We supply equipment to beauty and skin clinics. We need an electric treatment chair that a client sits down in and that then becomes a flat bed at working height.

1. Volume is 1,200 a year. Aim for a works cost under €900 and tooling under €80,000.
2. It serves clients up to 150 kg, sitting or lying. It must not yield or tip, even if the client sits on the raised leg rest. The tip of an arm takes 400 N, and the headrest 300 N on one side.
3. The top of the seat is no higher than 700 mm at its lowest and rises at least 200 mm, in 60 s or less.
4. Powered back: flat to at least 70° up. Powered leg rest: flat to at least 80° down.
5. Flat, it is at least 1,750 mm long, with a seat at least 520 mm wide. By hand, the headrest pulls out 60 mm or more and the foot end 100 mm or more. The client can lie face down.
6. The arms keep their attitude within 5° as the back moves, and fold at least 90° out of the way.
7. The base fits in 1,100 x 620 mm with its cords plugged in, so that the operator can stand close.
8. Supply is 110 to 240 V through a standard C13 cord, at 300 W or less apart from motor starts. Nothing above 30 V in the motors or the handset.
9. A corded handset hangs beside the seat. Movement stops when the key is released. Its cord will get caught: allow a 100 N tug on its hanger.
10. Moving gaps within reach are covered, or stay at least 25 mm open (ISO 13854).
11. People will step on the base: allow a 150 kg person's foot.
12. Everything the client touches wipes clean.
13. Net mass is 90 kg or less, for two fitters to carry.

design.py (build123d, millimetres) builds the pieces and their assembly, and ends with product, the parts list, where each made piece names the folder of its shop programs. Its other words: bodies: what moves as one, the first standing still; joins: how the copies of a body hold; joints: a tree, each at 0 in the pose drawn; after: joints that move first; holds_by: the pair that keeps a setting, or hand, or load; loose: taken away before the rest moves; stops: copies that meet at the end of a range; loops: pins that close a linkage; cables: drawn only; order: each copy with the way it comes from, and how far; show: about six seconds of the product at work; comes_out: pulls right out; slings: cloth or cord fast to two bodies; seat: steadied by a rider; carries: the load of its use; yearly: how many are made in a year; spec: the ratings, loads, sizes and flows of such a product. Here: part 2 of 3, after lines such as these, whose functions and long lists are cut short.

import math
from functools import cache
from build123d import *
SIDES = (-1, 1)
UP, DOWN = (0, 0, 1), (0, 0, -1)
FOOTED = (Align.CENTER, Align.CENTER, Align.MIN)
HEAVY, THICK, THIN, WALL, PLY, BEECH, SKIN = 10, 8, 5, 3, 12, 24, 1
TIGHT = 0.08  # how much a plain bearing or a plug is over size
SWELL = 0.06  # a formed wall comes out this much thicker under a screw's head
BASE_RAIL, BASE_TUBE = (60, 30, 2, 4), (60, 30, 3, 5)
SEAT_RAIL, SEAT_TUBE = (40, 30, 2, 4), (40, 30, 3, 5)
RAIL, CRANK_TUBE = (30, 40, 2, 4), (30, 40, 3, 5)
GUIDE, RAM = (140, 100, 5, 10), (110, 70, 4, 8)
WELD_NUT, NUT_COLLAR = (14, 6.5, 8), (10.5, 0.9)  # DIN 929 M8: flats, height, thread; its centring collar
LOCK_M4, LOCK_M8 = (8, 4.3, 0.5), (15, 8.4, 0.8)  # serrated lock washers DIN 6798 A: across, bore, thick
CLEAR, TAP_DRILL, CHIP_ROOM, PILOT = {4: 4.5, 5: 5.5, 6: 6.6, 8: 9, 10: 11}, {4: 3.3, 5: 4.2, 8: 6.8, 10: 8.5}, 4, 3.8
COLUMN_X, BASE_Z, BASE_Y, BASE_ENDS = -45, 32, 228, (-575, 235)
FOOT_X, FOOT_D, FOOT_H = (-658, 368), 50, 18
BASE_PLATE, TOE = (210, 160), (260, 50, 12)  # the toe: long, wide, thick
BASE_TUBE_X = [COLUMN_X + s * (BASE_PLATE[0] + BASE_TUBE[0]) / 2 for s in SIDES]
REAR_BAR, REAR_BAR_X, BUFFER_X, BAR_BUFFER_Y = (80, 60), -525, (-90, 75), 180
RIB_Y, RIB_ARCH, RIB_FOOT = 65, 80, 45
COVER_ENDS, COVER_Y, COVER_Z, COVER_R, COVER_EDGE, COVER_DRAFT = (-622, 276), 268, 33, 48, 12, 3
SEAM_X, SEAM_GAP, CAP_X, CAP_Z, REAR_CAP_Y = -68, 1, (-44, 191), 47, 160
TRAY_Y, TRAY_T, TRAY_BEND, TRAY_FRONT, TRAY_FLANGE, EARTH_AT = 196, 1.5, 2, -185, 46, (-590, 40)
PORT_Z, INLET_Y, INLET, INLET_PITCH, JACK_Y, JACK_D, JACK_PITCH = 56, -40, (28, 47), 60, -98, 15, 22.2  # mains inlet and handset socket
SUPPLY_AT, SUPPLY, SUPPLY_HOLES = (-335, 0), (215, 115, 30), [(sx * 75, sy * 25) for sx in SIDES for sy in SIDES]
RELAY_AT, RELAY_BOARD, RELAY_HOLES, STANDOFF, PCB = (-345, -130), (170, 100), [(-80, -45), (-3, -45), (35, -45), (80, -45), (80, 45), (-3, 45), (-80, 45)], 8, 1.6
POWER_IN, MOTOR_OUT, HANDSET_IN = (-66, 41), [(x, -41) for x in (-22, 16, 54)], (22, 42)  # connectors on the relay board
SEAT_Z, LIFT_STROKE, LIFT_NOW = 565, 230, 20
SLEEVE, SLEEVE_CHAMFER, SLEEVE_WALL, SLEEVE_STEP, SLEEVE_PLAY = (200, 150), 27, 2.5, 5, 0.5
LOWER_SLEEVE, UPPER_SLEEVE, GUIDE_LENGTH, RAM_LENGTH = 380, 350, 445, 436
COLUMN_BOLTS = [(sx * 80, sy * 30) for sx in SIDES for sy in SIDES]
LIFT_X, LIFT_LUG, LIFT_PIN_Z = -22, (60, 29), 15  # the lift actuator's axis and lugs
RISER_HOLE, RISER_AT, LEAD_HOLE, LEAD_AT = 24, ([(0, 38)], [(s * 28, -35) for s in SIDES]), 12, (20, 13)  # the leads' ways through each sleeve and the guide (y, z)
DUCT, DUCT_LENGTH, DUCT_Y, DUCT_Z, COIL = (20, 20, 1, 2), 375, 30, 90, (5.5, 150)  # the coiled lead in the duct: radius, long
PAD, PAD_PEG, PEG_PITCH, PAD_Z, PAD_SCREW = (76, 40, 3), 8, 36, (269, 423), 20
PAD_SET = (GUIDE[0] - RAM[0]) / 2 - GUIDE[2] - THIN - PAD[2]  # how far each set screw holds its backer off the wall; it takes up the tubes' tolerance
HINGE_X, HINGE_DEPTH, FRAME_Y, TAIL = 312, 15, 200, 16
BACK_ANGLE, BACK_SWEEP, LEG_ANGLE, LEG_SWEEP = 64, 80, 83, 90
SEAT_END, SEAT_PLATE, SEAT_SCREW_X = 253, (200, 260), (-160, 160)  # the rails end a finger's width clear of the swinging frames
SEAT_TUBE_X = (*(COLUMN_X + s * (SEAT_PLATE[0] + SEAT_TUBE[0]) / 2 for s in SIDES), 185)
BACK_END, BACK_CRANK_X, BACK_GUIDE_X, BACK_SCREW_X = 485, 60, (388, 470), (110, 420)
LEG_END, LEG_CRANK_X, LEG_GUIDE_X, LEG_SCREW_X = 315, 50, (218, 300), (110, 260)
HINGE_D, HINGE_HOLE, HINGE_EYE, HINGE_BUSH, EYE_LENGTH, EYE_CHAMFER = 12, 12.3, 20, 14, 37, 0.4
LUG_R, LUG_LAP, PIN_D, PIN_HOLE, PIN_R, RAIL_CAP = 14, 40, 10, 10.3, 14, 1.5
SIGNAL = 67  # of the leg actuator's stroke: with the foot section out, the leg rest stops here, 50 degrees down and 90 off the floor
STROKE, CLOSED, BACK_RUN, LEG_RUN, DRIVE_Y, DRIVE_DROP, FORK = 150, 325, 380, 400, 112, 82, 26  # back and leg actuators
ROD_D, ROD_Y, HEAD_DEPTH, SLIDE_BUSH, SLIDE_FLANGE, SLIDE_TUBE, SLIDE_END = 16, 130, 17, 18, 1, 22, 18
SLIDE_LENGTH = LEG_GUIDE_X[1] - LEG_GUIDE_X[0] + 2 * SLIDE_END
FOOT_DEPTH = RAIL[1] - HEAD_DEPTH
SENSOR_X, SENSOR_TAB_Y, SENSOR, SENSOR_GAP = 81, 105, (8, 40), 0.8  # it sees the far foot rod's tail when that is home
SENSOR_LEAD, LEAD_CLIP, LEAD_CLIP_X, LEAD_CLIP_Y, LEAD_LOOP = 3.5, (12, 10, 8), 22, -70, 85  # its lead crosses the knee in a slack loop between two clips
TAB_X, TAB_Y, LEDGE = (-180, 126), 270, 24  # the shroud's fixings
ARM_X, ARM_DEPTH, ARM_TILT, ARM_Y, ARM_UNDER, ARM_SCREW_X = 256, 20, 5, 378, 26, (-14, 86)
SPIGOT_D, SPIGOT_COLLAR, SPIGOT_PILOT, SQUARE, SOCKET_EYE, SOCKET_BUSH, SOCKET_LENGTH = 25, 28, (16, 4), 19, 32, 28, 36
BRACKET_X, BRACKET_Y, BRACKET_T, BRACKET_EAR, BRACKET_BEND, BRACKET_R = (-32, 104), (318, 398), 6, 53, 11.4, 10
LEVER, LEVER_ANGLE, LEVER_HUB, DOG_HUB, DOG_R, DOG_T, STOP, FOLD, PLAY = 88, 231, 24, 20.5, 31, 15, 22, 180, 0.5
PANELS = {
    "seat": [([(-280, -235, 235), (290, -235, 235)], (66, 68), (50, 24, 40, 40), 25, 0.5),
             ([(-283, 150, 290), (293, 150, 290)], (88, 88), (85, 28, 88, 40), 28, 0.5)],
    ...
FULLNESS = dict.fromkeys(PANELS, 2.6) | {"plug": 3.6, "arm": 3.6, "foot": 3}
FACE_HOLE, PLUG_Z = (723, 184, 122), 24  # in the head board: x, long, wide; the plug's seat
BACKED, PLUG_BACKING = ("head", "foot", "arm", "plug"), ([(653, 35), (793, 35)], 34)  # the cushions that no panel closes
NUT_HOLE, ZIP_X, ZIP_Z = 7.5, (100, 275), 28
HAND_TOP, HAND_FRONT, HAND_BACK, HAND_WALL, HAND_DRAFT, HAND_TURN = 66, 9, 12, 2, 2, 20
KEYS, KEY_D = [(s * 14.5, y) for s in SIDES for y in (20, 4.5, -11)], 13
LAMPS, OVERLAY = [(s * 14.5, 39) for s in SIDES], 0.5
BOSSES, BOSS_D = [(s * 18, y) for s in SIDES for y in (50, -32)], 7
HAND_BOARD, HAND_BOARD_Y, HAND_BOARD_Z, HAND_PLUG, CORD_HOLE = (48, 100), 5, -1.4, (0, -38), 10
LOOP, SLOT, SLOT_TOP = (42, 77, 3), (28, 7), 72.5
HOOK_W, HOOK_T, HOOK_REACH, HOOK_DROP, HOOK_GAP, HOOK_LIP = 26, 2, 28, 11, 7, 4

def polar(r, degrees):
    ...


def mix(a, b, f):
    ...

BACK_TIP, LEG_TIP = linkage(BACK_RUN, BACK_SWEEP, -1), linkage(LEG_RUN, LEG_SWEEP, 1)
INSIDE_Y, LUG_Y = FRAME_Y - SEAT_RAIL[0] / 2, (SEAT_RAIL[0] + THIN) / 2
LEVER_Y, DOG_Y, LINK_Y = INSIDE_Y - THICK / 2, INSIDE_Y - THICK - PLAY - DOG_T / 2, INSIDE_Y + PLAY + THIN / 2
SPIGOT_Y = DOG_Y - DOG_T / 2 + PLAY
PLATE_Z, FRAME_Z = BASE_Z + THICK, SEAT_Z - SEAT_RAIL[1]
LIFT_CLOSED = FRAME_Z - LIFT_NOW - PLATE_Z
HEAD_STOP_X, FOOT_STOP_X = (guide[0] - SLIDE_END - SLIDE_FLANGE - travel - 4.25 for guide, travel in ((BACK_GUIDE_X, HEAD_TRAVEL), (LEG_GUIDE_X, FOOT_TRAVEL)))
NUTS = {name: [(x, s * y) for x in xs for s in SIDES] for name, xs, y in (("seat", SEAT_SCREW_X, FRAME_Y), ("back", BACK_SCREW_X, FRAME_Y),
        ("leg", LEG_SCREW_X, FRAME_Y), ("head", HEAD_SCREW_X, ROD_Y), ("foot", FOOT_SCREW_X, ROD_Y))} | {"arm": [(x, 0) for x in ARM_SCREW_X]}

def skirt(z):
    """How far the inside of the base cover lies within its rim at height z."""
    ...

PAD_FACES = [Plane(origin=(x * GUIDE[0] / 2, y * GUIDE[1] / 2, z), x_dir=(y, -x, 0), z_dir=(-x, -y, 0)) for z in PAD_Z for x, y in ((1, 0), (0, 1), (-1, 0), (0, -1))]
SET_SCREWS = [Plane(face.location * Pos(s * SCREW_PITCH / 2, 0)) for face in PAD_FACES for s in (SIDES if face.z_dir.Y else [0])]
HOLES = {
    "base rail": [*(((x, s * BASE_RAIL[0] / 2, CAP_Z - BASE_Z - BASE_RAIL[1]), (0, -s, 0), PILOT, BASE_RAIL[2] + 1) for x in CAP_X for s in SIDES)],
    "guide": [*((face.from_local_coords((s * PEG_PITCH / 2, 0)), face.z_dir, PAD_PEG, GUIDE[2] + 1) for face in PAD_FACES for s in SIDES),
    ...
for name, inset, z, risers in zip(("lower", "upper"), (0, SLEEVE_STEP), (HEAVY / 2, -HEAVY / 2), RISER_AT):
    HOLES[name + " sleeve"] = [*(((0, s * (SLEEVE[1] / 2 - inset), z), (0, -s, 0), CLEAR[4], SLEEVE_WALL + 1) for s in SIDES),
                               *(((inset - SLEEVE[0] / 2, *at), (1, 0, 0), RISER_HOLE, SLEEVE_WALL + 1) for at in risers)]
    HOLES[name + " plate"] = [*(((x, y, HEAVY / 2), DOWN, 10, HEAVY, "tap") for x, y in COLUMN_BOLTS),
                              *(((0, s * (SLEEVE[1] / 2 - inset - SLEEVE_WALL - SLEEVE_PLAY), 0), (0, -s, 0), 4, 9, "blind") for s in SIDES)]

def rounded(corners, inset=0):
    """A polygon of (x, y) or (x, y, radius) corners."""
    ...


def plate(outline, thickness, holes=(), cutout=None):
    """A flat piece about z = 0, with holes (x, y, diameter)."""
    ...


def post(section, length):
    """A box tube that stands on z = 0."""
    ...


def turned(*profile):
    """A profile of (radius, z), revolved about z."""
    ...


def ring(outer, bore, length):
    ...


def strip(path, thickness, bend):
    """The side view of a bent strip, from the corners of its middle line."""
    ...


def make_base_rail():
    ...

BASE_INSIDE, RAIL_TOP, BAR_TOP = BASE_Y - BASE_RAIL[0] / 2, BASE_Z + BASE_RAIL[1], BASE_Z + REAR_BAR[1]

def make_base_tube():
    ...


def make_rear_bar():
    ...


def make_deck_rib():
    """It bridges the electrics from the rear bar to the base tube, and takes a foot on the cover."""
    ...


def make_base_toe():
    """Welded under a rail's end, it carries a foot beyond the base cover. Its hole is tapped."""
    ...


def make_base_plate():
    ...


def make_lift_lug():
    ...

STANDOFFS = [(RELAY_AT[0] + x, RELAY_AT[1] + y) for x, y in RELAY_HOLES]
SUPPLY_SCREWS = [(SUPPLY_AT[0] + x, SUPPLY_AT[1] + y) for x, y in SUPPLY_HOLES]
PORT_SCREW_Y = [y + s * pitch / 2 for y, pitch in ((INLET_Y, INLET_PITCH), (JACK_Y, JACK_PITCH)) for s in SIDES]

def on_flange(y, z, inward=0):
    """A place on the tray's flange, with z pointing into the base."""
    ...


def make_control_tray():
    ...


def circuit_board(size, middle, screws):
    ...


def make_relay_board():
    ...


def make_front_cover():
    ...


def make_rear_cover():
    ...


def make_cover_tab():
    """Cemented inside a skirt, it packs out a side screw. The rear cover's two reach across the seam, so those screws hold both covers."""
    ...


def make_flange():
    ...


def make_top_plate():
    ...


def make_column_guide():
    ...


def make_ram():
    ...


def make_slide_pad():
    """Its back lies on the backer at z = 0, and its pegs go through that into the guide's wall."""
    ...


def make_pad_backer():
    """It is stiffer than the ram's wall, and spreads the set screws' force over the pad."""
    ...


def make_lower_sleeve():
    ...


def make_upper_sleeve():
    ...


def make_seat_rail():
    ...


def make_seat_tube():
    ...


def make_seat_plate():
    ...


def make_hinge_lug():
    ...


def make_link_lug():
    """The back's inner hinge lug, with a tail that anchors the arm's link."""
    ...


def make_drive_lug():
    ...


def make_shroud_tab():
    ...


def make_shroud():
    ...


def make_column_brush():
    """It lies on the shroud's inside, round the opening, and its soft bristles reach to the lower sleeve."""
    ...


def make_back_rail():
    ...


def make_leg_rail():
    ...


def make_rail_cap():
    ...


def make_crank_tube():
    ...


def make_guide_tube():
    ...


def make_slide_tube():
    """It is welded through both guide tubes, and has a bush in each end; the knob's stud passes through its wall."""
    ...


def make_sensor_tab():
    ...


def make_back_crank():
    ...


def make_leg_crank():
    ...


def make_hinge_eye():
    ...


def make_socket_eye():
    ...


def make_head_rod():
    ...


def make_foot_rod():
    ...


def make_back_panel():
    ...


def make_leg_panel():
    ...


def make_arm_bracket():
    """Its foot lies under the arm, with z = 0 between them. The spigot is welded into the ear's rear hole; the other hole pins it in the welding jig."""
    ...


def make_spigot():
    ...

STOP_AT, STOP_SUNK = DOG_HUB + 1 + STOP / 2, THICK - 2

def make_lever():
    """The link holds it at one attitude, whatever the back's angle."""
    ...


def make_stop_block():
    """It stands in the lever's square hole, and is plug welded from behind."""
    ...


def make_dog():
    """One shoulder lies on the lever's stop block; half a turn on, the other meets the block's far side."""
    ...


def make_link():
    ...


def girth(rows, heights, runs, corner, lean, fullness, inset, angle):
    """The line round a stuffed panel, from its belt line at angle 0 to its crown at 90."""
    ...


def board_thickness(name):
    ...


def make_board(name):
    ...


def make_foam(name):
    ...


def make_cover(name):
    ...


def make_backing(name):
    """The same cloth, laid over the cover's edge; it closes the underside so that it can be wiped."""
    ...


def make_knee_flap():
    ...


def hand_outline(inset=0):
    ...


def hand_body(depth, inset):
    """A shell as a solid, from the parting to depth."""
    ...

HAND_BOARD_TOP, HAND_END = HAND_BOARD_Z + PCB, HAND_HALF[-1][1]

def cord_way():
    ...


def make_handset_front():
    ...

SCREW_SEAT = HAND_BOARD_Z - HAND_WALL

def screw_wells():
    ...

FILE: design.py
def make_handset_back():
    with BuildPart() as shell:
        add(hand_body(-HAND_BACK, 0))
        with BuildSketch():
            add(rounded([(-LOOP[0] / 2 - 8, 58), (LOOP[0] / 2 + 8, 58), (LOOP[0] / 2 - 4, LOOP[1], 5), (4 - LOOP[0] / 2, LOOP[1], 5)]))
            with Locations((0, SLOT_TOP - SLOT[1] / 2)):
                RectangleRounded(*SLOT, 0.5, mode=Mode.SUBTRACT)
        extrude(amount=-LOOP[2])
        add(hand_body(-HAND_BACK, HAND_WALL), mode=Mode.SUBTRACT)
        with BuildSketch(Plane.XY.offset(HAND_BOARD_Z)), Locations(*BOSSES):
            Circle(BOSS_D / 2 + 1)
        extrude(amount=HAND_WALL - HAND_BACK - HAND_BOARD_Z, taper=-1)
        add(screw_wells(), mode=Mode.SUBTRACT)
        with Locations(*BOSSES):
            Hole(1.6)
        add(cord_way(), mode=Mode.SUBTRACT)
    return shell.part


def make_overlay():
    return plate(hand_outline(3), OVERLAY, [*((x, y, KEY_D + 0.6) for x, y in KEYS), *((x, y, 3) for x, y in LAMPS)])


def make_handset_board():
    return circuit_board(HAND_BOARD, (0, HAND_BOARD_Y), BOSSES)


MAT, MAT_RIM, MAT_WEB, SWITCH_H = (48, 50), 1.5, 0.4, 5  # the switch is an Omron B3F-1025, 6 x 6 x 5
MAT_H = HAND_FRONT - HAND_WALL - HAND_BOARD_TOP


def make_key_mat():
    """Its rim stands on the board. A thin web under the front shell carries the keys, each with a stub over its switch."""
    with BuildPart() as mat:
        for inset, high, mode in ((0, MAT_H, Mode.ADD), (MAT_RIM, MAT_H - MAT_WEB, Mode.SUBTRACT)):
            with BuildSketch(), Locations((0, KEYS[1][1])):
                RectangleRounded(MAT[0] - 2 * inset, MAT[1] - 2 * inset, 4 - inset)
            extrude(amount=high, mode=mode)
        with Locations(*((x, y, MAT_H) for x, y in KEYS)):
            Cylinder(KEY_D / 2, HAND_WALL + 1.2, align=FOOTED)
            Cylinder(2.5, MAT_H - SWITCH_H - 0.3, rotation=(180, 0, 0), align=FOOTED)
        fillet(mat.edges().group_by(Axis.Z)[-1], 0.6)
    return mat.part


HOOK_PATH = [(8, -HOOK_T / 2), (-HOOK_REACH, -HOOK_T / 2), (-HOOK_REACH, -HOOK_DROP - HOOK_T / 2),
             (-HOOK_REACH - HOOK_GAP - HOOK_T, -HOOK_DROP - HOOK_T / 2), (-HOOK_REACH - HOOK_GAP - HOOK_T, HOOK_LIP - HOOK_DROP)]


def make_handset_hook():
    with BuildPart() as hook:
        with BuildSketch(Plane.YZ):
            add(strip(HOOK_PATH, HOOK_T, HOOK_T))
        extrude(amount=HOOK_W / 2, both=True)
        Hole(CLEAR[5] / 2)
    return hook.part


# ---- Bought parts

def make_screw(d, length, head, high, dome=0):
    with BuildPart() as screw:
        Cylinder(head / 2, high, align=FOOTED)
        if dome:
            fillet(screw.edges().group_by(Axis.Z)[-1], dome)
        with BuildSketch():
            Circle(d / 2)
        extrude(amount=-length)
    return screw.part


def make_hexagon(flats, high, bore=0, shank=(0, 0)):
    with BuildPart() as piece:
        with BuildSketch():
            RegularPolygon(flats / 2, 6, major_radius=False)
        extrude(amount=high)
        if bore:
            Hole(bore / 2)
        else:
            with BuildSketch():
                Circle(shank[0] / 2)
            extrude(amount=-shank[1])
    return piece.part


def make_clevis_pin(grip):
    r = PIN_D / 2
    return turned((0, 3), (8, 3), (8, 0), (r, 0), (r, -grip), (4, -grip), (4, -grip - 1.05), (r, -grip - 1.05), (r, -grip - 2.5), (r - 0.6, -grip - 3.1), (0, -grip - 3.1))


def make_clip():
    with BuildPart() as clip:
        with BuildSketch():
            Circle(8)
            Circle(4, mode=Mode.SUBTRACT)
            Polygon((0, -3.4), (9, -3.4), (9, 3.4), (0, 3.4), align=None, mode=Mode.SUBTRACT)
        extrude(amount=1)
    return clip.part


def make_bearing(bore, seat, flange, length, play=0.06):
    """Its flange is as thick as its wall."""
    inner, outer, wall = (bore + play) / 2, (seat + TIGHT) / 2, (seat - bore) / 2
    return turned((inner, wall), (flange / 2, wall), (flange / 2, 0), (outer, 0), (outer, wall - length), (inner, wall - length))


def make_weld_nut():
    with BuildPart() as nut:
        add(make_hexagon(*WELD_NUT))
        add(Pos(0, 0, -NUT_COLLAR[1]) * ring(NUT_COLLAR[0] - 0.1, WELD_NUT[2], NUT_COLLAR[1]))
    return nut.part


def make_grommet(hole, bore, wall):
    r, lip = hole / 2, hole / 2 + 1.5
    return turned((bore / 2, -1.5), (lip, -1.5), (lip, 0), (r, 0), (r, wall), (lip, wall), (lip, wall + 1.5), (bore / 2, wall + 1.5))


NUT_SEAT, NUT_LENGTH = 100, 12  # inside an actuator: where its nut lies when run in, and the nut's length


def make_actuator(closed, stroke, upright=False):
    """Along x from its rear pin. The motor lies across a worm gear, or beside the tube in the column."""
    with BuildPart() as unit:
        for x0, x1, d in ((-FORK / 2, 40, FORK), (40, closed - 40, 38)):
            with BuildSketch(Plane.YZ.offset(x0)):
                Circle(d / 2)
            extrude(amount=x1 - x0)
        with BuildSketch(Plane.YZ.offset(36)), Locations((0, -22 if upright else -6)):
            RectangleRounded(48, 92 if upright else 66, 20)
        extrude(amount=56)
        with BuildSketch(Plane(origin=(92, 0, -45), z_dir=(1, 0, 0)) if upright else Plane(origin=(64, -20, -10), z_dir=(0, -1, 0))):
            Circle(22 if upright else 27)
        extrude(amount=100)
        for x0, x1, d in ((NUT_SEAT, NUT_SEAT + NUT_LENGTH + stroke, 32.4), (NUT_SEAT, closed, FORK + 0.2)):
            with BuildSketch(Plane.YZ.offset(x0)):
                Circle(d / 2)
            extrude(amount=x1 - x0, mode=Mode.SUBTRACT)
    return forked(unit.part)


def make_push_rod(closed):
    """Along -x from its front pin, with the spindle's nut at its end."""
    return forked(Rot(0, 90, 0) * turned((0, FORK / 2), (FORK / 2, FORK / 2), (FORK / 2, NUT_SEAT + NUT_LENGTH - closed), (16, NUT_SEAT + NUT_LENGTH - closed), (16, NUT_SEAT - closed), (0, NUT_SEAT - closed)))


def forked(part):
    with BuildPart() as piece:
        add(part)
        Box(64, THICK + 0.5, 40, mode=Mode.SUBTRACT)
        Cylinder(PIN_HOLE / 2, 40, rotation=(90, 0, 0), mode=Mode.SUBTRACT)
    return piece.part


def make_knob():
    with BuildPart() as knob:
        with BuildSketch(Plane.XY.offset(42)):
            Circle(22)
            with PolarLocations(27, 6):
                Circle(9, mode=Mode.SUBTRACT)
        extrude(amount=13)
        add(turned((0, 0), (3, 0), (3, 2), (4, 2), (4, 30), (9, 30), (10, 42), (0, 42)))
    return knob.part


C13, C13_Y, PORT_FLANGE = (16, 24, 16), 9, 2  # IEC 60320 C13 and C14: the nose's height, width and length; its place beside the switch


def make_mains_inlet():
    """Its flange lies on the panel at z = 0, and its body goes in along +z."""
    with BuildPart() as inlet:
        with BuildSketch():
            RectangleRounded(INLET[0] + 4, INLET_PITCH + 10, 4)
            with GridLocations(0, INLET_PITCH, 1, 2):
                Circle(1.6, mode=Mode.SUBTRACT)
        extrude(amount=-PORT_FLANGE)
        with BuildSketch():
            RectangleRounded(*INLET, 1)
        extrude(amount=34)
        with BuildSketch(Plane.XY.offset(-PORT_FLANGE)), Locations((0, C13_Y)):
            RectangleRounded(*C13[:2], 2)
        extrude(amount=C13[2], mode=Mode.SUBTRACT)
        with Locations((0, -17, -PORT_FLANGE)):
            Box(16, 10, 6)
    return inlet.part


def make_mains_connector():
    """The angled end of the mains cord, which leaves it along -x."""
    with BuildPart() as connector:
        with BuildSketch():
            RectangleRounded(C13[0] + TIGHT, C13[1] + TIGHT, 2)
        extrude(amount=C13[2])
        with BuildSketch():
            RectangleRounded(24, 30, 4)
        extrude(amount=-32)
        with BuildSketch(Plane.YZ), Locations((0, -22)):
            Circle(6)
        extrude(amount=-30)
    return connector.part


DIN_SHELL, DIN_PLUG = (13.2, 9), 40  # DIN 45326, eight poles: the shell's diameter and length; the plug's length


def make_handset_socket():
    with BuildPart() as socket:
        with BuildSketch():
            RectangleRounded(19, JACK_PITCH + 7, 6)
            with GridLocations(0, JACK_PITCH, 1, 2):
                Circle(1.6, mode=Mode.SUBTRACT)
        extrude(amount=-PORT_FLANGE)
        Cylinder(JACK_D / 2, 16, align=FOOTED)
        with Locations((0, 0, -PORT_FLANGE)):
            Cylinder(DIN_SHELL[0] / 2, DIN_SHELL[1], align=FOOTED, mode=Mode.SUBTRACT)
    return socket.part


def make_handset_plug():
    r, long = (DIN_SHELL[0] + TIGHT) / 2, DIN_SHELL[1]
    return turned((0, long), (r, long), (r, 0), (8, 0), (8, -24), (4, -DIN_PLUG), (0, -DIN_PLUG))


def make_lead_duct():
    """A coiled motor lead stretches inside it, out of the way of the upper sleeve's edge."""
    return post(DUCT, DUCT_LENGTH)


def make_lead_clip(d=SENSOR_LEAD):
    """It sticks on at z = 0, and grips a lead that runs along y."""
    with BuildPart() as clip:
        Box(*LEAD_CLIP, align=FOOTED)
        with BuildSketch(Plane.XZ), Locations((0, LEAD_CLIP[2] / 2)):
            Circle(d / 2)
            Rectangle(d - 1, LEAD_CLIP[2], align=(Align.CENTER, Align.MIN))
        extrude(amount=LEAD_CLIP[1], both=True, mode=Mode.SUBTRACT)
    return clip.part


def make_power_supply():
    with BuildPart() as supply:
        Box(*SUPPLY, align=FOOTED)
        with Locations(*SUPPLY_HOLES):
            Cylinder(2, 6, align=FOOTED, mode=Mode.SUBTRACT)
    return supply.part

def make_mains_plug():
    with BuildPart() as plug:
        with BuildSketch(Plane.YZ):
            RectangleRounded(36, 22, 6)
        extrude(amount=40)
        with BuildSketch(Plane.YZ), Locations((-11, -4), (11, -4), (0, 5)):
            Rectangle(5, 3)
        extrude(amount=-18)
    return plug.part


def make_cap():
    with BuildPart() as cap:
        Cylinder(11, 7, align=FOOTED)
        fillet(cap.edges().group_by(Axis.Z)[-1], 6.5)
        Cylinder(4.51, 4, align=FOOTED, mode=Mode.SUBTRACT)
    return cap.part


RELIEF = 42


def make_strain_relief():
    ribs = [(mix(8, 4.5, k / 8) - cut, -3 - 4.5 * k - z) for k in range(8) for cut, z in ((0, 0), (0.3, 3), (1.3, 3), (1.3, 4.5))]
    r = CORD_HOLE / 2
    return turned((2.5, 4), (r + 1.5, 4), (r + 1.5, HAND_WALL + 0.3), (r, HAND_WALL + 0.3), (r, 0), (8, 0), *ribs, (4.2, -39), (4, -RELIEF), (2.5, -RELIEF))


# ---- Places

def facing(at, way):
    """A place whose z points this way."""
    return Plane(origin=at, z_dir=way).location


def upright(x, y, z, angle=0):
    """For a flat piece that stands in the side view."""
    return Pos(x, y, z) * Rot(90, 0, 0) * Rot(0, 0, angle)


def spot(place, *at):
    return (place * Pos(*at)).position


def way(place, *direction):
    return spot(place, *direction) - place.position


CROSS, UNDER = Rot(0, 0, 90), Rot(180, 0, 0)
COLUMN, SEAT = Pos(COLUMN_X, 0, 0), Pos(0, 0, SEAT_Z)
BACK_HINGE, LEG_HINGE = (Vector(s * HINGE_X, 0, SEAT_Z - HINGE_DEPTH) for s in SIDES)
BACK = Pos(BACK_HINGE) * Rot(0, BACK_ANGLE, 0) * Rot(0, 0, 180) * Pos(0, 0, HINGE_DEPTH)
LEG = Pos(LEG_HINGE) * Rot(0, LEG_ANGLE, 0) * Pos(0, 0, HINGE_DEPTH)
PIVOT = spot(BACK, ARM_X, 0, -ARM_DEPTH)
ARMS = [Pos(PIVOT) * Rot(0, -ARM_TILT, 0) * Pos(0, s * ARM_Y, -ARM_UNDER) for s in SIDES]
LINK_FOOT, LINK_HEAD = (at + (polar(LEVER, LEVER_ANGLE)[0], 0, polar(LEVER, LEVER_ANGLE)[1]) for at in (BACK_HINGE, PIVOT))
DRIVE_PINS = [BACK_HINGE + (BACK_RUN, DRIVE_Y, -DRIVE_DROP), LEG_HINGE + (-LEG_RUN, -DRIVE_Y, -DRIVE_DROP)]
CRANK_PINS = [spot(place, tip[0], -DRIVE_Y, tip[1]) for place, tip in ((BACK, BACK_TIP), (LEG, LEG_TIP))]

DRIVES = [Plane(origin=pin, x_dir=tip - pin, z_dir=(tip - pin).cross(Vector(0, tip.X - pin.X, 0))).location for pin, tip in zip(DRIVE_PINS, CRANK_PINS)]
RUN_OUT = [(tip - pin).length - CLOSED for pin, tip in zip(DRIVE_PINS, CRANK_PINS)]
LIFT = Pos(COLUMN_X + LIFT_X, 0, PLATE_Z + LIFT_PIN_Z) * Rot(0, -90, 0)
LIFT_PINS = [LIFT.position, spot(LIFT, LIFT_CLOSED + LIFT_NOW, 0, 0)]
GUIDE_FOOT = COLUMN * Pos(0, 0, PLATE_Z + HEAVY)
HOOK = SEAT * Pos(TAB_X[1], -TAB_Y, -LEDGE - SWELL) * Rot(0, 0, HAND_TURN)
HAND = HOOK * Pos(0, -HOOK_REACH - (HOOK_T + HOOK_GAP + LOOP[2]) / 2, -HOOK_DROP - SLOT_TOP) * Rot(90, 0, 0)
SECTIONS = [(BACK, BACK_GUIDE_X, HEAD_DEPTH), (LEG, LEG_GUIDE_X, FOOT_DEPTH)]
HEAD, FOOT = (place * Pos(0, 0, ROD_D / 2 + SKIN - depth) for place, _, depth in SECTIONS)
CUSHIONS = [("seat", SEAT), ("back", BACK), ("leg", LEG), ("head", HEAD), ("foot", FOOT), *(("arm", arm) for arm in ARMS)]
BEHIND = Pos(0, 0, -SKIN)  # the far side of a cushion's backing
RODS = [(HEAD * BEHIND, HEAD_STOP_X, "head"), (FOOT * BEHIND, FOOT_STOP_X, "foot")]
CAPS = [*(facing((x, s * (COVER_Y + WALL - skirt(CAP_Z - 4.5)), CAP_Z), (0, s, 0)) for s in SIDES for x in CAP_X),
        *(on_flange(s * REAR_CAP_Y, CAP_Z, -WALL) * UNDER for s in SIDES)]
PANEL_SCREWS = [place * Pos(*at) * Pos(0, 0, -SWELL) * UNDER for name, place in CUSHIONS[1:3] for at, *_ in HOLES[f"{name} panel"]]
COVER_TABS = [Pos(x, s * (COVER_Y - skirt(CAP_Z)), CAP_Z) * Rot(s * (90 + COVER_DRAFT), 0, 0) * Pos(0, 0, THIN / 2) for x in CAP_X for s in SIDES]
BUFFERS = [*((x, s * BASE_Y, RAIL_TOP) for s in SIDES for x in BUFFER_X), *((REAR_BAR_X, s * BAR_BUFFER_Y, BAR_TOP) for s in SIDES)]
RISERS = [COLUMN * Pos(0, 0, z) * facing(*hole[:2]) for name, z in (("lower", PLATE_Z), ("upper", FRAME_Z)) for hole in HOLES[f"{name} sleeve"][2:]]
DUCTS = [COLUMN * Pos(-(GUIDE[0] + DUCT[0]) / 2, s * DUCT_Y, DUCT_Z) for s in SIDES]
LEAD_IN = GUIDE_FOOT * facing(*HOLES["guide"][-1][:2])
SLIDES = [place * Pos(xs[0] - SLIDE_END, s * ROD_Y, -depth) * Rot(0, 90, 0) for place, xs, depth in SECTIONS for s in SIDES]
SENSOR_TAB = LEG * upright(SENSOR_X, SENSOR_TAB_Y, -FOOT_DEPTH)
SENSOR_FACE = SENSOR_TAB * Pos(0, 0, SENSOR_TAB_Y + ROD_D / 2 + SENSOR_GAP - ROD_Y)
LEAD_CLIPS = [LEG * Pos(LEAD_CLIP_X, LEAD_CLIP_Y, -RAIL[1] - WALL - SWELL) * UNDER, SEAT * Pos(SEAT_TUBE_X[2], LEAD_CLIP_Y, -SEAT_TUBE[1]) * UNDER]
CORD_CLIPS = [Pos(x, skirt(CAP_Z) - WALL - COVER_Y, CAP_Z) * Rot(90 - COVER_DRAFT, 0, 0) * Rot(0, 0, 90) for x in (-260, -400)]
PLUG_AT = Pos(-800, 240, 11) * Rot(0, 0, -20)
MAINS_IN, JACK = on_flange(INLET_Y, PORT_Z), on_flange(JACK_Y, PORT_Z)
CONNECTOR = MAINS_IN * Pos(0, C13_Y, -PORT_FLANGE)


def sideways(at, y, s=1):
    """On the cross axis through at, with z pointing outward on side s."""
    return facing((at.X, y, at.Z), (0, s, 0))


if __name__ == "__main__":
    pan_screw, sleeve_screw, column_bolt = make_screw(5, 12, 9.5, 3.7, 2), make_screw(4, 10, 7.6, 2.2, 1.8), make_hexagon(16, 6.4, shank=(10, 20))
    base_rail, base_tube, lift_lug, pad, seat_rail, seat_tube = make_base_rail(), make_base_tube(), make_lift_lug(), make_slide_pad(), make_seat_rail(), make_seat_tube()
    hinge_lug, link_lug, drive_lug, tab, back_rail, leg_rail = make_hinge_lug(), make_link_lug(), make_drive_lug(), make_shroud_tab(), make_back_rail(), make_leg_rail()
    crank_tube, guide_tube, hinge_eye, socket_eye, slide_bush = make_crank_tube(), make_guide_tube(), make_hinge_eye(), make_socket_eye(), make_bearing(ROD_D, SLIDE_BUSH, 24, 12, 0.2)
    bracket, spigot, lever, dog, link, head_rod, foot_rod = make_arm_bracket(), make_spigot(), make_lever(), make_dog(), make_link(), make_head_rod(), make_foot_rod()
    arm_board, arm_foam, arm_cover, clip, cap = make_board("arm"), make_foam("arm"), make_cover("arm"), make_clip(), make_cap()
    actuator, push_rod, drive_pin, knob = make_actuator(CLOSED, STROKE), make_push_rod(CLOSED), make_clevis_pin(FORK + PLAY), make_knob()
    foot = turned((0, 0), (FOOT_D / 2 - 2, 0), (FOOT_D / 2, 2), (FOOT_D / 2, FOOT_H - 3), (FOOT_D / 2 - 6, FOOT_H), (5, FOOT_H), (5, FOOT_H + 25), (0, FOOT_H + 25))
    t_nut = turned((3, 1.3), (9.5, 1.3), (9.5, 0), (NUT_HOLE / 2, 0), (NUT_HOLE / 2, -9), (3, -9))
    hinge_bolt = turned((0, 9), (9, 9), (9, 0), (HINGE_D / 2, 0), (HINGE_D / 2, -50), (5, -50), (5, -66), (0, -66))
    tapping_screw, cover_screw, small_tapper = make_screw(4.8, 13, 9.1, 4, 1.5), make_screw(4.8, 16, 9.1, 4, 1.5), make_screw(2.9, 9.5, 5.5, 2.4, 1)
    rib, cover_tab, duct, slide_tube, weld_nut, arm_backing = make_deck_rib(), make_cover_tab(), make_lead_duct(), make_slide_tube(), make_weld_nut(), make_backing("arm")
    buffer = turned((0, 0), (12.5, 0), (12.5, 3), (8, 27), (4, 30), (0, 30))
    base_toe, backer, rail_cap, stop_block = make_base_toe(), make_pad_backer(), make_rail_cap(), make_stop_block()
    bolts = [COLUMN * Pos(x, y, z) * turn for z, turn in ((BASE_Z, UNDER), (FRAME_Z + THICK, Rot())) for x, y in COLUMN_BOLTS]
    locked = [*(Pos(x, y, BASE_Z - TRAY_T) * UNDER for x, y in SUPPLY_SCREWS),
              *(COLUMN * Pos(0, 0, z) * facing(at, -Vector(to)) for name, z in (("lower", PLATE_Z), ("upper", FRAME_Z)) for at, to, *_ in HOLES[name + " sleeve"][:2])]
    hinges, feet = (BACK_HINGE, LEG_HINGE), [(x, s * BASE_Y) for s in SIDES for x in FOOT_X]
    drive_pins = [*LIFT_PINS, DRIVE_PINS[0], CRANK_PINS[0], DRIVE_PINS[1], CRANK_PINS[1]]
    assembly = Compound(children=[
        *[Pos(0, s * BASE_Y, RAIL_TOP) * base_rail for s in SIDES],  # Base rail
        *[Pos(x, 0, BASE_Z + BASE_TUBE[1]) * CROSS * base_tube for x in BASE_TUBE_X],  # Base tube
        Pos(REAR_BAR_X, 0, BASE_Z) * CROSS * make_rear_bar(),  # Rear bar-1
        *[upright(0, s * RIB_Y, 0) * rib for s in SIDES],  # Deck rib
        COLUMN * Pos(0, 0, BASE_Z + THICK / 2) * make_base_plate(),  # Base plate-1
        *[upright(pin.X, 0, pin.Z - LIFT_PIN_Z) * lift_lug for pin in LIFT_PINS],  # Lift lug
        make_control_tray(),  # Control tray-1
        *[Pos(x, y, BASE_Z - TOE[2] / 2) * Rot(0, 0, 0 if x > 0 else 180) * base_toe for x, y in feet],  # Base toe
        *[Pos(x, y) * foot for x, y in feet],  # Foot
        *[Pos(x, y, BASE_Z) * make_hexagon(16, 5, 10) for x, y in feet],  # Lock nut
        *[Pos(x, y, BASE_Z - TRAY_T) * ring(4.2, 3, STANDOFF) for x, y in STANDOFFS],  # Standoff
        Pos(*RELAY_AT, BASE_Z - TRAY_T + STANDOFF) * make_relay_board(),  # Relay board-1
        *[Pos(x, y, BASE_Z - TRAY_T + STANDOFF + PCB) * make_screw(3, 6, 5.6, 2.4, 1.2) for x, y in STANDOFFS],  # Board screw
        Pos(*SUPPLY_AT, BASE_Z) * make_power_supply(),  # Power supply-1
        *[place * ring(*LOCK_M4) for place in locked],  # Lock washer
        *[place * Pos(0, 0, LOCK_M4[2]) * make_screw(4, 6, 7.6, 2.2, 1.8) for place in locked[:4]],  # Supply screw
        Pos(*EARTH_AT, BASE_Z - TRAY_T) * Cylinder(2, 12, align=FOOTED),  # Earth stud-1
        Pos(*EARTH_AT, BASE_Z) * ring(9, 4.3, 0.8),  # Earth lug-1
        Pos(*EARTH_AT, BASE_Z + 0.8) * ring(*LOCK_M4),  # Earth washer-1
        Pos(*EARTH_AT, BASE_Z + 1.3) * make_hexagon(7, 3.2, 4),  # Earth nut-1
        MAINS_IN * make_mains_inlet(),  # Mains inlet-1
        JACK * make_handset_socket(),  # Handset socket-1
        *[on_flange(y, PORT_Z, -PORT_FLANGE) * UNDER * small_tapper for y in PORT_SCREW_Y],  # Port screw
        CONNECTOR * make_mains_connector(),  # Mains connector-1
        JACK * Pos(0, 0, -PORT_FLANGE) * make_handset_plug(),  # Handset plug-1
        *[Pos(*at) * buffer for at in BUFFERS],  # Buffer
        PLUG_AT * make_mains_plug(),  # Mains plug-1
        make_front_cover(),  # Front cover-1
        make_rear_cover(),  # Rear cover-1
        *[place * cover_tab for place in COVER_TABS],  # Cover tab
        *[place * make_lead_clip(5) for place in CORD_CLIPS],  # Cord clip
        *[place * cover_screw for place in CAPS],  # Cover screw
        *[place * Pos(0, 0, 0.3) * cap for place in CAPS],  # Screw cap
        COLUMN * Pos(0, 0, PLATE_Z + HEAVY / 2) * make_flange(),  # Flange-1
        GUIDE_FOOT * make_column_guide(),  # Column guide-1
        *[place * duct for place in DUCTS],  # Lead duct
        *[GUIDE_FOOT * face.offset(GUIDE[2] + PAD_SET + THIN / 2).location * backer for face in PAD_FACES],  # Pad backer
        *[GUIDE_FOOT * face.offset(GUIDE[2] + PAD_SET + THIN).location * pad for face in PAD_FACES],  # Slide pad
        *[GUIDE_FOOT * face.location * UNDER * weld_nut for face in SET_SCREWS],  # Guide nut
        *[GUIDE_FOOT * face.offset(GUIDE[2] + PAD_SET - PAD_SCREW).location * UNDER * turned((0, 0), (4, 0), (4, -PAD_SCREW), (0, -PAD_SCREW)) for face in SET_SCREWS],  # Pad screw
        *[GUIDE_FOOT * face.offset(-WELD_NUT[1]).location * UNDER * make_hexagon(13, 4, 8) for face in SET_SCREWS],  # Pad nut
        COLUMN * Pos(0, 0, FRAME_Z - HEAVY - RAM_LENGTH) * make_ram(),  # Ram-1
        COLUMN * Pos(0, 0, FRAME_Z - HEAVY / 2) * make_top_plate(),  # Top plate-1
        COLUMN * Pos(0, 0, PLATE_Z) * make_lower_sleeve(),  # Lower sleeve-1
        COLUMN * Pos(0, 0, FRAME_Z) * make_upper_sleeve(),  # Upper sleeve-1
        *[place * Pos(0, 0, LOCK_M4[2]) * sleeve_screw for place in locked[4:]],  # Small screw
        *[place * make_grommet(RISER_HOLE, 19, SLEEVE_WALL) for place in RISERS],  # Sleeve grommet
        LEAD_IN * turned((3, -1.5), (7.5, -1.5), (7.5, 0), (LEAD_HOLE / 2 + 0.3, 0), (LEAD_HOLE / 2 + 0.3, GUIDE[2]), (3, GUIDE[2])),  # Guide grommet-1
        *[place * ring(20, 10.5, 2) for place in bolts],  # Column washer
        *[place * Pos(0, 0, 2) * column_bolt for place in bolts],  # Column bolt

        LIFT * make_actuator(LIFT_CLOSED, LIFT_STROKE, upright=True),  # Lift actuator-1
        LIFT * Pos(LIFT_CLOSED + LIFT_NOW, 0, 0) * make_push_rod(LIFT_CLOSED),  # Lift rod-1
        *[place * actuator for place in DRIVES],  # Actuator
        *[place * Pos(CLOSED + out, 0, 0) * push_rod for place, out in zip(DRIVES, RUN_OUT)],  # Push rod
        *[sideways(pin, pin.Y + FORK / 2) * drive_pin for pin in drive_pins],  # Drive pin
        *[Pos(pin.X, pin.Y - FORK / 2 - PLAY, pin.Z) * Rot(90, 0, 0) * clip for pin in drive_pins],  # Clip
        *[SEAT * Pos(0, s * FRAME_Y) * seat_rail for s in SIDES],  # Seat rail
        *[SEAT * Pos(x, 0) * CROSS * seat_tube for x in SEAT_TUBE_X],  # Seat tube
        COLUMN * Pos(0, 0, FRAME_Z + THICK / 2) * make_seat_plate(),  # Seat plate-1
        *[upright(-HINGE_X, s * (FRAME_Y + LUG_Y), BACK_HINGE.Z, 180) * hinge_lug for s in SIDES],  # Hinge lug
        *[upright(HINGE_X, s * (FRAME_Y + k * LUG_Y), LEG_HINGE.Z) * hinge_lug for k in (1, -1) for s in SIDES],  # Hinge lug
        *[upright(-HINGE_X, s * (FRAME_Y - LUG_Y), BACK_HINGE.Z) * link_lug for s in SIDES],  # Link lug
        *[upright(*pin) * drive_lug for pin in DRIVE_PINS],  # Drive lug
        *[SEAT * Pos(x, 0, WALL + THIN / 2 - LEDGE) * Rot(0, 0, 90 - 90 * s) * tab for x in TAB_X for s in SIDES],  # Shroud tab
        SEAT * make_shroud(),  # Shroud-1
        SEAT * make_column_brush(),  # Column brush-1
        *[SEAT * Pos(x, s * TAB_Y, -LEDGE - SWELL - HOOK_T * ((x, s) == (TAB_X[1], -1))) * UNDER * pan_screw for x in TAB_X for s in SIDES],  # Shroud screw
        *[BACK * Pos(0, -s * FRAME_Y) * back_rail for s in SIDES],  # Back rail
        *[LEG * Pos(0, s * FRAME_Y) * leg_rail for s in SIDES],  # Leg rail

        *[place * Pos(x + k * RAIL_CAP / 2, s * y, -RAIL[1] / 2) * Rot(0, 90, 0) * rail_cap for place, y, end in ((BACK, -FRAME_Y, BACK_END), (LEG, FRAME_Y, LEG_END)) for s in SIDES for k, x in zip(SIDES, (-TAIL, end))],  # Rail cap
        *[SEAT * Pos(k * (SEAT_END + RAIL_CAP / 2), s * FRAME_Y, -SEAT_RAIL[1] / 2) * Rot(0, 90, 90) * rail_cap for k in SIDES for s in SIDES],  # Rail cap
        *[place * Pos(x, 0) * CROSS * crank_tube for place, x in ((BACK, BACK_CRANK_X), (LEG, LEG_CRANK_X))],  # Crank tube
        *[BACK * Pos(x, 0) * CROSS * guide_tube for x in BACK_GUIDE_X],  # Guide tube
        *[LEG * Pos(x, 0, -RAIL[1]) * CROSS * UNDER * guide_tube for x in LEG_GUIDE_X],  # Guide tube
        BACK * upright(0, -DRIVE_Y, 0) * make_back_crank(),  # Back crank-1
        LEG * upright(0, -DRIVE_Y, 0) * make_leg_crank(),  # Leg crank-1
        *[sideways(at, s * FRAME_Y) * hinge_eye for at in hinges for s in SIDES],  # Hinge eye
        *[sideways(PIVOT, s * FRAME_Y) * socket_eye for s in SIDES],  # Socket eye
        *[sideways(at, s * FRAME_Y + k * EYE_LENGTH / 2, k) * make_bearing(HINGE_D, HINGE_BUSH, HINGE_EYE, 15) for at in hinges for s in SIDES for k in SIDES],  # Hinge bush
        *[sideways(PIVOT, s * FRAME_Y + k * SOCKET_LENGTH / 2, k) * make_bearing(SPIGOT_D, SOCKET_BUSH, 35, 16.5) for s in SIDES for k in SIDES],  # Socket bush
        *[sideways(at, s * (FRAME_Y + LUG_Y + THIN / 2), s) * hinge_bolt for at in hinges for s in SIDES],  # Hinge bolt
        *[sideways(at, s * (INSIDE_Y - THIN), -s) * make_hexagon(16, 11.4, 10) for at in hinges for s in SIDES],  # Hinge nut
        *[place * slide_tube for place in SLIDES],  # Slide tube
        *[place * end * slide_bush for place in SLIDES for end in (UNDER, Pos(0, 0, SLIDE_LENGTH))],  # Slide bush
        SENSOR_TAB * make_sensor_tab(),  # Sensor tab-1
        SENSOR_FACE * Cylinder(SENSOR[0] / 2, SENSOR[1], align=FOOTED),  # Foot sensor-1
        *[SENSOR_TAB * turn * Pos(0, 0, THIN / 2) * make_hexagon(13, 4, 8) for turn in (UNDER, Rot())],  # Sensor nut
        *[place * make_lead_clip() for place in LEAD_CLIPS],  # Lead clip
        *[place * Pos(xs[0], ROD_Y, -RAIL[1]) * UNDER * weld_nut for place, xs, _ in SECTIONS],  # Clamp nut
        *[place * Pos(xs[0], ROD_Y, -depth - ROD_D / 2) * UNDER * knob for place, xs, depth in SECTIONS],  # Clamp knob
        *[HEAD * BEHIND * Pos(0, s * ROD_Y, -ROD_D / 2) * head_rod for s in SIDES],  # Head rod
        *[FOOT * BEHIND * Pos(0, s * ROD_Y, -ROD_D / 2) * foot_rod for s in SIDES],  # Foot rod
        *[place * Pos(x, s * ROD_Y, -ROD_D) * UNDER * make_screw(5, 12, 8.5, 5) for place, x, _ in RODS for s in SIDES],  # Stop screw
        *[place * Pos(x, y, -ROD_D) * UNDER * make_screw(6, 30, 10.5, 3.3, 2.6) for place, _, name in RODS for x, y in NUTS[name]],  # Rod screw
        BACK * make_back_panel(),  # Back panel-1
        LEG * make_leg_panel(),  # Leg panel-1
        *[place * ring(15, 5.3, 1.2) for place in PANEL_SCREWS],  # Panel washer
        *[place * Pos(0, 0, 1.2) * tapping_screw for place in PANEL_SCREWS],  # Panel screw
        *[place * Pos(x, y, -RAIL[2]) * UNDER * make_screw(6, 12, 10.5, 3.3, 2.6) for name, place in CUSHIONS[:3] for x, y in NUTS[name]],  # Cushion screw
        *[arm * BEHIND * Pos(x, y, -BRACKET_T) * UNDER * make_screw(6, 30, 10.5, 3.3, 2.6) for arm in ARMS for x, y in NUTS["arm"]],  # Arm screw
        *[arm * BEHIND * Pos(sum(BRACKET_X) / 2, 0) * Rot(0, 0, 90 - 90 * s) * bracket for s, arm in zip(SIDES, ARMS)],  # Arm bracket
        *[Pos(PIVOT.X, s * SPIGOT_Y, PIVOT.Z) * Rot(0, -LEVER_ANGLE, 0) * Rot(-90 * s, 0, 0) * spigot for s in SIDES],  # Spigot
        *[upright(PIVOT.X, s * LEVER_Y, PIVOT.Z, LEVER_ANGLE) * lever for s in SIDES],  # Lever
        *[upright(PIVOT.X, s * (DOG_Y + PLAY + STOP_SUNK / 2), PIVOT.Z, LEVER_ANGLE) * Pos(STOP_AT, 0) * stop_block for s in SIDES],  # Stop block
        *[upright(PIVOT.X, s * DOG_Y, PIVOT.Z, LEVER_ANGLE) * dog for s in SIDES],  # Dog
        *[sideways(PIVOT, s * (DOG_Y - DOG_T / 2), -s) * ring(24, 8.4, 2) for s in SIDES],  # Dog washer
        *[sideways(PIVOT, s * (DOG_Y - DOG_T / 2 - 2), -s) * ring(*LOCK_M8) for s in SIDES],  # Dog lock washer
        *[sideways(PIVOT, s * (DOG_Y - DOG_T / 2 - 2 - LOCK_M8[2]), -s) * make_screw(8, 16, 13, 8) for s in SIDES],  # Dog screw
        *[upright(LINK_FOOT.X, s * LINK_Y, LINK_FOOT.Z, math.degrees(math.atan2(PIVOT.Z - BACK_HINGE.Z, PIVOT.X - BACK_HINGE.X))) * link for s in SIDES],  # Link
        *[sideways(LINK_FOOT, s * (LINK_Y + THIN / 2), s) * make_clevis_pin(2 * (THIN + PLAY)) for s in SIDES],  # Link pin
        *[sideways(LINK_HEAD, s * (LINK_Y + THIN / 2), s) * make_clevis_pin(THIN + THICK + 2 * PLAY) for s in SIDES],  # Lever pin
        *[Pos(at.X, s * (INSIDE_Y - t - PLAY), at.Z) * Rot(90 * s, 0, 0) * clip for at, t in ((LINK_FOOT, THIN), (LINK_HEAD, THICK)) for s in SIDES],  # Clip
        *[place * Pos(x, y, board_thickness(name)) * t_nut for name, place in CUSHIONS for x, y in NUTS[name]],  # T-nut
        SEAT * make_board("seat"),  # Seat board-1
        SEAT * make_foam("seat"),  # Seat foam-1
        SEAT * make_cover("seat"),  # Seat cover-1
        BACK * make_board("back"),  # Back board-1
        BACK * make_foam("back"),  # Back foam-1
        BACK * make_cover("back"),  # Back cover-1
        LEG * make_board("leg"),  # Leg board-1
        LEG * make_foam("leg"),  # Leg foam-1
        LEG * make_cover("leg"),  # Leg cover-1
        HEAD * make_board("head"),  # Head board-1
        HEAD * make_foam("head"),  # Head foam-1
        HEAD * make_cover("head"),  # Head cover-1
        FOOT * make_board("foot"),  # Foot board-1
        FOOT * make_foam("foot"),  # Foot foam-1
        FOOT * make_cover("foot"),  # Foot cover-1
        *[arm * arm_board for arm in ARMS],  # Arm board
        *[arm * arm_foam for arm in ARMS],  # Arm foam
        *[arm * arm_cover for arm in ARMS],  # Arm cover
        *[arm * Pos(sum(ZIP_X) / 2, -s * (PANELS["arm"][0][0][0][2] + 0.6), ZIP_Z) * Box(ZIP_X[1] - ZIP_X[0], 1.2, 6) for s, arm in zip(SIDES, ARMS)],  # Zip
        HEAD * Pos(0, 0, PLUG_Z) * make_foam("plug"),  # Plug foam-1
        HEAD * Pos(0, 0, PLUG_Z) * make_cover("plug"),  # Plug cover-1
        HEAD * Pos(0, 0, -SKIN / 2) * make_backing("head"),  # Head backing-1
        FOOT * Pos(0, 0, -SKIN / 2) * make_backing("foot"),  # Foot backing-1
        *[arm * Pos(0, 0, -SKIN / 2) * arm_backing for arm in ARMS],  # Arm backing
        HEAD * Pos(0, 0, PLUG_Z - SKIN / 2) * make_backing("plug"),  # Plug backing-1
        SEAT * make_knee_flap(),  # Knee flap-1
        HOOK * make_handset_hook(),  # Handset hook-1
        HAND * make_handset_front(),  # Handset front-1
        HAND * make_handset_back(),  # Handset back-1
        HAND * Pos(0, 0, HAND_FRONT - OVERLAY / 2) * make_overlay(),  # Overlay-1
        HAND * Pos(0, 0, HAND_BOARD_Z) * make_handset_board(),  # Handset board-1
        HAND * Pos(0, 0, HAND_BOARD_TOP) * make_key_mat(),  # Key mat-1
        *[HAND * Pos(x, y, SCREW_SEAT) * UNDER * small_tapper for x, y in BOSSES],  # Handset screw
        HAND * Pos(0, HAND_END) * Rot(-90, 0, 0) * make_strain_relief(),  # Strain relief-1
    ])


# ---- Product


def copies(name, *numbers):
    return [f"{name}-{n}" for n in numbers]


def upto(name, last, first=1):
    return copies(name, *range(first, last + 1))


def put(names, direction=UP, travel=100):
    return {"put": [names] if isinstance(names, str) else names, "from": list(direction), "travel": travel}


def singly(names, direction=UP, travel=100):
    return [put(name, direction, travel) for name in names]


def pair(name, first, inward, travel):
    """A near and a far copy, each from its own side, or from the middle."""
    return [put(f"{name}-{first + k}", (0, -s if inward else s, 0), travel) for k, s in enumerate(SIDES)]


def group(name, steps):
    return {"group": name, "steps": steps}


def joined(kind, names, *others):
    return [[name, other, kind] for name in ([names] if isinstance(names, str) else names) for other in others]


def matched(kind, names, others):
    return [[name, other, kind] for name, other in zip(names, others, strict=True)]


def made(material, finish, *names, **more):
    return {name: {"folder": name.lower().replace(" ", "_"), "material": material, "finish": finish, **more} for name in names}


def bought(name, material, finish="zinc steel", **more):
    return {"bought": name, "material": material, "finish": finish, **more}


def thread(male, d, pitch, z0, z1, at=(0, 0)):
    return {"male": male, "d": d, "pitch": pitch, "from": [*at, z0], "to": [*at, z1]}


def upholstery(name, n=1):
    """The copies of one cushion: board, foam, cover, T-nuts."""
    first = {"Seat": 1, "Back": 5, "Leg": 9, "Head": 13, "Foot": 17, "Arm": 19 + 2 * n}[name]
    return [f"{name} board-{n}", f"{name} foam-{n}", f"{name} cover-{n}", *upto("T-nut", first + len(NUTS[name.lower()]) - 1, first)]


def upholster(name, place, n=1):
    """A zip or a flap is sewn to its cover before that is drawn over the foam."""
    board, foam, cover, *nuts = upholstery(name, n)
    up, sewn, skin = way(place, *UP), {"Seat": "Knee flap-1", "Arm": f"Zip-{n}"}.get(name), f"{name.lower()} skin {n}"
    covering = [group(skin, singly([cover, sewn])), put("@" + skin, up, 130)] if sewn else [put(cover, up, 130)]
    backing = [put(f"{name} backing-{n}", -up, 20)] if name.lower() in BACKED else []
    return group(f"{name.lower()} cushion {n}", [put(board), put(nuts, up, 20), put(foam, up, 30), *covering, *backing])


def coil(path, radius=8, pitch=6.5):
    """Points of a coiled cord along a smooth path."""
    line = Edge.make_spline([Vector(p) for p in path])
    count = 4 * round(line.length / pitch)
    points = []
    for k in range(count + 1):
        at, along = line @ (k / count), line % (k / count)
        out = Vector(0, 1, 0).cross(along).normalized().rotate(Axis((0, 0, 0), along), 90 * k)
        points.append(["base", at + out * radius, (along.cross(out) + along * pitch / (2 * math.pi * radius)).normalized()])
    return points


def lead(d, finish, *through):
    return {"d": d, "finish": finish, "through": [list(point) for point in through]}


def terminal(x, y):
    return RELAY_AT[0] + x, RELAY_AT[1] + y, BASE_Z - TRAY_T + STANDOFF + PCB + 6


def supply_end(y):
    """A terminal at the power supply's rear end."""
    return "base", (SUPPLY_AT[0] - SUPPLY[0] / 2, SUPPLY_AT[1] + y, 50), -X


def over_bar(y0, y1):
    """A wire's way forward across the rear bar."""
    return [("base", (REAR_BAR_X + s * (REAR_BAR[0] / 2 + 2), y, BAR_TOP + 7), (1, 0, -s / 3)) for s, y in zip(SIDES, (y0, y1))]

def motor_lead(k, *onward):
    """From a motor's terminals, under a rib, over the base tube and into the lower sleeve."""
    x, y, z = terminal(*MOTOR_OUT[k])
    return lead(4.5, "black rubber", ("base", (x, y, z), -Y), ("base", (x + 8, y - 16, z + 14), (0.4, 0, 1)), ("base", (-262 + 8 * k, -140, 72), (1, 1.5, 0)),
                ("base", (-232 + 7 * k, -RIB_Y, 70), (0.3, 1, 0)), ("base", RISERS[0].position + BUNDLE[k], X), *onward)


def riser(k, s, drive):
    """Coiled in its duct, then out under the seat and round the column to the socket of an actuator."""
    duct, (x, y, z), motor = DUCTS[s > 0].position, RISERS[1 + (s > 0)].position, spot(DRIVES[k - 1], 64, -80, 17)
    turns = coil([duct + (0, 0, 20 + rise) for rise in (0, COIL[1])], COIL[0], 7.5)
    below, above = ([("base", duct + (0, 0, rise), UP) for rise in rises] for rises in ((-4, 10), (COIL[1] + 30,)))
    return motor_lead(k, *below, *turns, *above, ("seat", (duct.X, duct.Y, z - 18), UP), ("seat", (x, y, z), -X), ("seat", (x - 28, s * 65, z), s * Y),
                      ("seat", (x + 10, s * 155, z + 5), (1, s, 0)), ("seat", motor + (-40, 0, 30), X), (drive, motor, way(DRIVES[k - 1], *DOWN)))


def clipped(body, clip, s):
    """A lead's way through a clip, toward side s."""
    return [(body, spot(clip, 0, 0, LEAD_CLIP[2] / 2) + k * s * LEAD_CLIP[1] / 2 * Y, s * Y) for k in SIDES]


def welt(body, place, points):
    """The cord that is sewn into a cover's seam."""
    points = [spot(place, *p) for p in points]
    return lead(2, "#e6e6e4 plastic", *((body, p, (points[min(k + 1, len(points) - 1)] - points[max(k - 1, 0)]).normalized()) for k, p in enumerate(points)))


def seam_line(name, angle, count):
    return girth(*PANELS[name][-1], FULLNESS[name], -0.7, angle).positions([k / count for k in range(count + 1)])


def bolster_seam(name):
    """Up one outer corner of a bolster, along its shoulder, and down the other."""
    lines = [seam_line(name, angle, 400) for angle in (0, 7, 14, 21, 28, 36, 45)]
    ups, downs = ([max(line, key=lambda p: p.Y + s * p.X) for line in lines] for s in (1, -1))
    return [*ups[:-1], *lines[-1][lines[-1].index(ups[-1]) + 4:lines[-1].index(downs[-1]) - 2:8], *downs[-2::-1]]


STEEL, S355, GREY, WHITE, PLASTIC = "mild steel S235", "structural steel S355", "dark grey paint", "white paint", "#f2f2f0 plastic"
X, Y = Vector(1, 0, 0), Vector(0, 1, 0)
BUNDLE = [(0, 0, -4), (0, 3.5, 2.5), (0, -3.5, 2.5)]  # the three motor leads in a grommet
BACK_UP, BACK_OUT, LEG_UP, LEG_OUT = way(BACK, *UP), way(BACK, *X), way(LEG, *UP), way(LEG, *X)
HAND_UP, HAND_FACE = way(HAND, *Y), way(HAND, *UP)
PADDED = ("Seat", "Back", "Leg", "Head", "Foot", "Arm")
ACTUATOR = f"linear actuator 24 V 4000 N, 6 mm/s, {STROKE} stroke, {CLOSED} closed, with worm gear, limit switches, a signal switch that is closed from {SIGNAL} out, thermal cut-out and plug-in lead"
LIFT_ACTUATOR = f"linear actuator 24 V 6000 N, 5 mm/s, {LIFT_STROKE} stroke, {LIFT_CLOSED} closed, with brake, limit switches and thermal cut-out"
SEAT_FRAME = [*upto("Seat rail", 2), *upto("Seat tube", 3), "Seat plate-1", *upto("Hinge lug", 6), *upto("Link lug", 2), *upto("Drive lug", 2), *upto("Shroud tab", 4), *upto("Rail cap", 12, 9)]
HANDSET = ["Handset front-1", "Overlay-1", "Key mat-1", "Handset board-1", "Strain relief-1", "Handset back-1", *upto("Handset screw", 4)]

def section_parts(name, n):
    """The back (n = 1) or the leg rest (n = 2), without what slides in it."""
    return [*upto(f"{name} rail", 2), f"Crank tube-{n}", *copies("Guide tube", 2 * n - 1, 2 * n), f"{name} crank-1", *copies("Hinge eye", 2 * n - 1, 2 * n),
            *upto("Hinge bush", 4 * n, 4 * n - 3), *copies("Slide tube", 2 * n - 1, 2 * n), *upto("Slide bush", 4 * n, 4 * n - 3), f"Clamp nut-{n}", f"{name} panel-1",
            *(copy for piece in ("Panel screw", "Panel washer", "Rail cap") for copy in upto(piece, 4 * n, 4 * n - 3)), *upto("Cushion screw", 4 * n + 4, 4 * n + 1), *upholstery(name)]
